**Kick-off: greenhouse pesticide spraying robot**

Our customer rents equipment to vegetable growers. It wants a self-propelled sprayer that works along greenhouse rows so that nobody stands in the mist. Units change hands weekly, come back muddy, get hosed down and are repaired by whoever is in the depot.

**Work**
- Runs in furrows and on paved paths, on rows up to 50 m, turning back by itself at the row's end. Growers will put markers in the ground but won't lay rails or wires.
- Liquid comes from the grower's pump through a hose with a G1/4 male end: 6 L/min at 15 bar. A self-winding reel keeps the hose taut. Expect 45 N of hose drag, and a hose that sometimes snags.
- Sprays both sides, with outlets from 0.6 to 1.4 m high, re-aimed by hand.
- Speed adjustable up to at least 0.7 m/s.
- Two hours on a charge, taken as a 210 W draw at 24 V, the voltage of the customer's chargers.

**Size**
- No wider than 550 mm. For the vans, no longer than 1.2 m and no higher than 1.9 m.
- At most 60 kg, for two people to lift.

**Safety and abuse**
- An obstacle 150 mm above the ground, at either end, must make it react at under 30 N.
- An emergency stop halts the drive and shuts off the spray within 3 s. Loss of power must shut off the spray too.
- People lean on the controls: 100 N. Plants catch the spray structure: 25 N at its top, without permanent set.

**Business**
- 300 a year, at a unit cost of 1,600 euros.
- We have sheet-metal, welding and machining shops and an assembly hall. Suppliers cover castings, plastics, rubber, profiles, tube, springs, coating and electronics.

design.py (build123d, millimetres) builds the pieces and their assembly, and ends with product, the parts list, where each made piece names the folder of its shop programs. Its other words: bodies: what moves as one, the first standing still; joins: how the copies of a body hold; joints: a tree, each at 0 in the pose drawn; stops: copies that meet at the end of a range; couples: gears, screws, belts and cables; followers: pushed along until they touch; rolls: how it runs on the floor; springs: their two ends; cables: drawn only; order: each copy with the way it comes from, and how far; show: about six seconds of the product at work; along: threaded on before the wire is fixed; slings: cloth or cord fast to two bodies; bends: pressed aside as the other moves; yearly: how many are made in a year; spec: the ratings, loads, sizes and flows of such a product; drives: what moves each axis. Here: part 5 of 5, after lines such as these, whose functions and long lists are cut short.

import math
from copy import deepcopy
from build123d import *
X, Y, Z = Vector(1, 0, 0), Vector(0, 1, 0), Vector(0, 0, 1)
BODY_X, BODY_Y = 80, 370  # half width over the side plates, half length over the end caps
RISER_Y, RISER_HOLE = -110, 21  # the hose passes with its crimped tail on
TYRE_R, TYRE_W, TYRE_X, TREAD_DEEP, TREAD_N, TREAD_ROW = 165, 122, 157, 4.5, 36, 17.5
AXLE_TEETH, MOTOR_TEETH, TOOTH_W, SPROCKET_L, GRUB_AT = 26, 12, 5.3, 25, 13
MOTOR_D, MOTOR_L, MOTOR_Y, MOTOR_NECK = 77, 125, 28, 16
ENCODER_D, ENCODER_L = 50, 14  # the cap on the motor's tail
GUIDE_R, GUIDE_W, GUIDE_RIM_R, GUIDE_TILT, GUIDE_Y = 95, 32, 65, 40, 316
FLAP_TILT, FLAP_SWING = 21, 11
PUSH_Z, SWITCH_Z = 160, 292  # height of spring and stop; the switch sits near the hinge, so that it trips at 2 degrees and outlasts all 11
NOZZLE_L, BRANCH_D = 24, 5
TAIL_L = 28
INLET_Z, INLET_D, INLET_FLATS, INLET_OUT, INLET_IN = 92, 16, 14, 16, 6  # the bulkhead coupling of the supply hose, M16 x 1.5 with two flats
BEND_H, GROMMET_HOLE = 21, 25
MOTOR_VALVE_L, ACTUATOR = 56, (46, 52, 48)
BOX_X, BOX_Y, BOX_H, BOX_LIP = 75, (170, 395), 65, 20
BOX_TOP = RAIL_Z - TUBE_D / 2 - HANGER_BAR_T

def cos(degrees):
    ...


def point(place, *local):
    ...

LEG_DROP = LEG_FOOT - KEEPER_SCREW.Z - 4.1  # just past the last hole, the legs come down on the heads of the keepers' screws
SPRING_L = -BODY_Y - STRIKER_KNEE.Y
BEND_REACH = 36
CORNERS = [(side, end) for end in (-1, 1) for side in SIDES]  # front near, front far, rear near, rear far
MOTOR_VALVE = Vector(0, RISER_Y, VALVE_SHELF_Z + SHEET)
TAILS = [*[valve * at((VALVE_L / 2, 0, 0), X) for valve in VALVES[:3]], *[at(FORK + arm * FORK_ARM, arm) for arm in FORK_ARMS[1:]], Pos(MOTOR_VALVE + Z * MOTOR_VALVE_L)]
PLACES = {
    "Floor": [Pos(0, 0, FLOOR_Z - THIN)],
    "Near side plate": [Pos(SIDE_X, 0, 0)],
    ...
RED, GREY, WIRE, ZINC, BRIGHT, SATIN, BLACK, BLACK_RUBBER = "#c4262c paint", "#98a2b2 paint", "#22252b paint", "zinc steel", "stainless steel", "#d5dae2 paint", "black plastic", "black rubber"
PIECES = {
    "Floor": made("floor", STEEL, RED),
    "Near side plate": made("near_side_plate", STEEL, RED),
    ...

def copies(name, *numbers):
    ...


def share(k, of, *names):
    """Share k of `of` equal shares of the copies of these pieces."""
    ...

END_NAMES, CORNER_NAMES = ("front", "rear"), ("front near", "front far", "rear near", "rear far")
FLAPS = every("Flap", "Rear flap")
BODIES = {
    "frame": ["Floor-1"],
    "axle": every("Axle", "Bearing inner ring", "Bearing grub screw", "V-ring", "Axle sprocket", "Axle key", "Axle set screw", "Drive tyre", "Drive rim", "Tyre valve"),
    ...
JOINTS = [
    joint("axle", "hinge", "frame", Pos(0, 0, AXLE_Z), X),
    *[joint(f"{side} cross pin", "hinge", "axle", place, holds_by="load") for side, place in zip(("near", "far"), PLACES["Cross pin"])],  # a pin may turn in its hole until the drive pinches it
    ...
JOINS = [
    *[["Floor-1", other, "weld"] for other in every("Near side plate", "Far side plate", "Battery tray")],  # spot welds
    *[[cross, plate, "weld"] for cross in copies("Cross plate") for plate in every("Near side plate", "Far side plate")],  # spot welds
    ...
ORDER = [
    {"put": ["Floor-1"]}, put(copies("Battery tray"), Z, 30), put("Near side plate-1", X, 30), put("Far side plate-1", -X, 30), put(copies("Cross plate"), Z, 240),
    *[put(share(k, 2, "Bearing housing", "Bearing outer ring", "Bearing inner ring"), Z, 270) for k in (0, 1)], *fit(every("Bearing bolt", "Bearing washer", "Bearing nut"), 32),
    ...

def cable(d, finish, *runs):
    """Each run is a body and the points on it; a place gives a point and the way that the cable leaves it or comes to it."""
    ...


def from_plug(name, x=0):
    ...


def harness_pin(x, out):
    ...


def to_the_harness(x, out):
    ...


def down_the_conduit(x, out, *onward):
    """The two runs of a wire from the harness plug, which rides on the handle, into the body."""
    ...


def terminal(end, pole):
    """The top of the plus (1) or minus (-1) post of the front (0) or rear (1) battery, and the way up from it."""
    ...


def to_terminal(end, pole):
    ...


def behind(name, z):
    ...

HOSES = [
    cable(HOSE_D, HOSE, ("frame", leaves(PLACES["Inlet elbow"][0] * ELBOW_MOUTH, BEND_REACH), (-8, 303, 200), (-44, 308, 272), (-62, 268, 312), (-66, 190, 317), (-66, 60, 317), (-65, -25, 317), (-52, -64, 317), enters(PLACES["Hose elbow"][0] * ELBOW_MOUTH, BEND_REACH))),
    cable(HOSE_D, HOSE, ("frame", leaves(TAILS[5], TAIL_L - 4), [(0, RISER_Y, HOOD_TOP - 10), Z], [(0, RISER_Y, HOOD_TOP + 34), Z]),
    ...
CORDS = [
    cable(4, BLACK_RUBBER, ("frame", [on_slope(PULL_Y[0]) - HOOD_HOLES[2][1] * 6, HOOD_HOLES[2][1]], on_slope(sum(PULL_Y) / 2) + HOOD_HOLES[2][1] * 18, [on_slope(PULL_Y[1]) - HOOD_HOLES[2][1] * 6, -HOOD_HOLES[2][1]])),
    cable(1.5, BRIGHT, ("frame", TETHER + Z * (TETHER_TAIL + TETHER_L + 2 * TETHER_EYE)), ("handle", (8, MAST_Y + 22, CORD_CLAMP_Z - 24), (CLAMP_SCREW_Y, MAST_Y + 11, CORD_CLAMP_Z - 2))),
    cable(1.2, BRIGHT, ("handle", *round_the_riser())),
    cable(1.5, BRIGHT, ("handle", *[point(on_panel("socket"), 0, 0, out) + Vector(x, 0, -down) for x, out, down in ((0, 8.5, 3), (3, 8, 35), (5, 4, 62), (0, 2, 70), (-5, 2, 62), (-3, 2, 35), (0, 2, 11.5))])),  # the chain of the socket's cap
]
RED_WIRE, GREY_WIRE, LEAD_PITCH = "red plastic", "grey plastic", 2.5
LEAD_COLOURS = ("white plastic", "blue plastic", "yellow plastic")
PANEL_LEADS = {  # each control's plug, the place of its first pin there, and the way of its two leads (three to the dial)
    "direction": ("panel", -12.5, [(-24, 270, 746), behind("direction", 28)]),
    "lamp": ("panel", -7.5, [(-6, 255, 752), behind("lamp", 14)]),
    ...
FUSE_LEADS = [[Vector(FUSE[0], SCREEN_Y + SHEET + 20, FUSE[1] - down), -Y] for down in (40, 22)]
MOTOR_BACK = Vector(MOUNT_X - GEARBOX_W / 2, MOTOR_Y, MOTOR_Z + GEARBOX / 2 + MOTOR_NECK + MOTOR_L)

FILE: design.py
WIRES = [
    # in the body, and up the conduit to its plug
    cable(4, BLACK_RUBBER, ("frame", *terminal(0, 1), (42, -228, 328), (56, -150, 345), (58, -80, 375), (67, -35, 380), (56, 40, 350), (48, 200, 332), (32, 248, 326), *to_terminal(1, -1))),
    cable(4, RED_WIRE, ("frame", *terminal(1, 1), (-16, 240, 332), (20, 160, 358), (38, 85, 376), FUSE_LEADS[0])),
    cable(4, RED_WIRE, *down_the_conduit(7, 4, (18, 155, 440), (34, 70, 412), FUSE_LEADS[1])),
    cable(4, BLACK_RUBBER, *down_the_conduit(7, -2, (22, 150, 430), (48, 60, 392), (68, -35, 390), (50, -130, 372), (-6, -236, 334), *to_terminal(0, -1))),
    cable(7, BLACK_RUBBER, *down_the_conduit(-1, -6, (-8, 140, 452), [MOTOR_BACK + Vector(0, MOTOR_D / 2, -22), -Y])),
    cable(4, GREY_WIRE, *down_the_conduit(0, 1, (-16, 150, 446), (-26, 100, 462), [MOTOR_BACK + Vector(0, ENCODER_D / 2, ENCODER_L / 2), -Y])),
    cable(4, GREY_WIRE, *down_the_conduit(-8, -1, (-6, 152, 425), (26, 70, 400), (56, 0, 400), (68, -36, 402), (46, -72, 420), (-20, -78, 420), [(-44, RISER_Y + 12, MOTOR_VALVE.Z + (MOTOR_VALVE_L + ACTUATOR[2]) / 2), -Z])),
    cable(4, GREY_WIRE, *down_the_conduit(-5, 6, (6, 158, 420), (46, 70, 365), (68, -35, 368), (54, -120, 360), (50, -240, 345), (8, -326, 356), [(0, -BODY_Y + 16, SWITCH_Z + 34.5), -Z])),
    cable(4, GREY_WIRE, *down_the_conduit(1, 7, (8, 175, 425), (24, 250, 375), (8, 326, 358), [(0, BODY_Y - 16, SWITCH_Z + 34.5), -Z])),
    # in the box, from the harness socket on
    cable(4, RED_WIRE, ("handle", [harness_pin(7, 4), Z], (18, 358, 747), [behind("main", 28), X])),
    cable(4, RED_WIRE, ("handle", *from_plug("battery", -3.6), (34, 305, 744), (30, 336, 742), [behind("main", 28) - Y * 9.5, X])),
    cable(4, BLACK_RUBBER, ("handle", *from_plug("battery", 3.6), (36, 297, 752), (20, 316, 749), *to_the_harness(7, -2))),
    cable(7, BLACK_RUBBER, ("handle", *from_plug("motor"), (-10, 306, 745), *to_the_harness(-1, -6))),
    cable(6, GREY_WIRE, ("handle", *from_plug("harness"), (-34, 240, 754), (-22, 300, 755), *to_the_harness(-8, 3))),
    cable(2.5, RED_WIRE, ("handle", *from_plug("charge", -4), (54, 240, 740), (56, 320, 735), (34, 364, 734), (8, 368, 744), [behind("socket", 16) + X * 3, Y])),
    cable(2.5, BLACK_RUBBER, ("handle", *from_plug("charge"), (58, 240, 740), (60, 320, 735), (34, 370, 730), (-2, 368, 741), [behind("socket", 16) - X * 3, Y])),
    cable(3, RED_WIRE, ("handle", *from_plug("charge", 4), (62, 240, 744), (62, 310, 739), (38, 343, 738), (36, 357, 741), [behind("main", 28) - Z * 2, X])),
    *[cable(1.6, colour, ("handle", *from_plug(socket, first + k * LEAD_PITCH), *[Vector(p) + X * LEAD_PITCH * (k - 0.5) for p in points]))
      for name, (socket, first, points) in PANEL_LEADS.items() for k, colour in enumerate(LEAD_COLOURS[:3 if name == "dial" else 2])],
]


def drive_to(degrees):
    """The guide wheels roll along as the axle turns."""
    rolling = GUIDE_R - GUIDE_W / 2 * (1 - cos(GUIDE_TILT))
    return {"axle": degrees, **{f"{corner} guide wheel": round(side * degrees * TYRE_R / rolling) for corner, (side, _) in zip(CORNER_NAMES, CORNERS)}}


def flow(inlet, outlet, clear, valve=None):
    """One stretch of the liquid's way, from hose to hose."""
    return {"of": "water", "bar": PRESSURE, "in": list(inlet), "out": list(outlet), "bore": clear, **({"open": {valve: 0}, "shut": {valve: 90}} if valve else {})}


def in_tail(k):
    return point(TAILS[k], 0, 0, TAIL_L - 6)


PRESSURE = 15  # bar
RATIO, MOTOR_NM, EFFICIENCY = 30 * AXLE_TEETH / MOTOR_TEETH, 150 / (3000 * math.pi / 30), 0.7
product = {
    "name": "Greenhouse spraying robot",
    "yearly": 300,
    "pieces": PIECES,
    "bodies": BODIES,
    "joins": JOINS,
    "joints": JOINTS,
    "stops": [
        *[{"joint": f"{end} flap", "at": angle, "between": pair} for k, end in enumerate(END_NAMES) for angle, pair in ((0, [FLAPS[k], f"Keeper-{k + 1}"]), (FLAP_SWING, share(k, 2, "Spring seat", "Buffer")))],
        {"joint": "handle", "at": -LEG_DROP, "between": ["Hoop-1", "Keeper screw-1"]},
    ],
    "couples": [{"follows": "motor shaft", "drive": "axle", "between": ["Motor sprocket-1", "Axle sprocket-1"], "belt": "Chain-1"}],
    "followers": [{"joint": f"{end} switch", "between": share(k, 2, "Switch plunger", "Hinge swing leaf"), "toward": -1} for k, end in enumerate(END_NAMES)],
    "springs": [{"copy": f"Flap spring-{k + 1}", "from": ["frame", list(place.position)], "to": [f"{end} flap", list(point(place, 0, 0, SPRING_L))]} for k, (end, place) in enumerate(zip(END_NAMES, PLACES["Flap spring"]))],
    "bends": [[cushion, f"Striker-{k // 2 + 1}"] for k, cushion in enumerate(copies("Cushion"))],
    "slings": [["Conduit-1", "frame", "handle"]],  # a corrugated conduit, snapped into the gland and the plug, that bends as the handle is set
    "rolls": {"along": [0, -1, 0], "wheels": [["axle", "Drive tyre-1"]], "driven_by": "axle"},
    "drives": [
        {"joint": "axle", "by": ["Gearmotor-1", "Gearmotor shaft-1"], "rated": int(MOTOR_NM * RATIO * EFFICIENCY), "peak": 40, "speed": round(3000 / RATIO * 6), "brake": False},
        {"joint": "spray valve", "by": ["Motor valve-1", "Motor valve ball-1"], "rated": 2, "peak": 3, "speed": 45, "brake": False},
    ],
    "cables": HOSES + CORDS + WIRES,
    "order": ORDER,
    "show": [
        {"move": drive_to(300), "seconds": 1.8},
        {"move": {"front flap": FLAP_SWING, "spray valve": 90}, "seconds": 0.6},
        {"move": {"front flap": 0, "spray valve": 0}, "seconds": 0.6},
        {"move": drive_to(-60), "seconds": 2},
        {"move": {"rear flap": FLAP_SWING, "spray valve": 90}, "seconds": 0.6},
        {"move": {"rear flap": 0, **drive_to(0)}, "seconds": 0.6},
    ],
    "spec": {
        "grams": 45000,
        "volts": 24, "watts": 210, "run_hours": 2,
        "mates": [["Inlet coupling-1", "G1/4"]],
        "loads": [{"in": "Manifold-1", "bar": PRESSURE}, {"joint": "axle", "newton_metres": 40},
                  {"on": "Inlet coupling-1", "newtons": round(40000 / TYRE_R), "way": [0, 1, 0]},  # a snagged hose
                  {"on": "Control box-1", "newtons": 100, "way": [0, 0, -1], "at": [0, BOX_Y[1], BOX_TOP]}],  # a hand that leans on it
        "flows": [
            flow(point(PLACES["Inlet coupling"][0], 0, 0, INLET_OUT - 3), point(PLACES["Inlet elbow"][0], BEND_REACH - 6, 0, BEND_H), 6),
            flow(point(PLACES["Hose elbow"][0], BEND_REACH - 6, 0, BEND_H), in_tail(5), 6, "spray valve"),
            flow(in_tail(2), in_tail(3), 6, "main valve"),
            flow(in_tail(0), point(PLACES["Tube fitting"][0], 0, 0, 4), 2, "near section valve"),
            flow(point(PLACES["Barb"][0], 0, 0, 9), point(PLACES["Nozzle"][0], 0, 0, NOZZLE_L - 4), 1.5),
        ],
    },
}
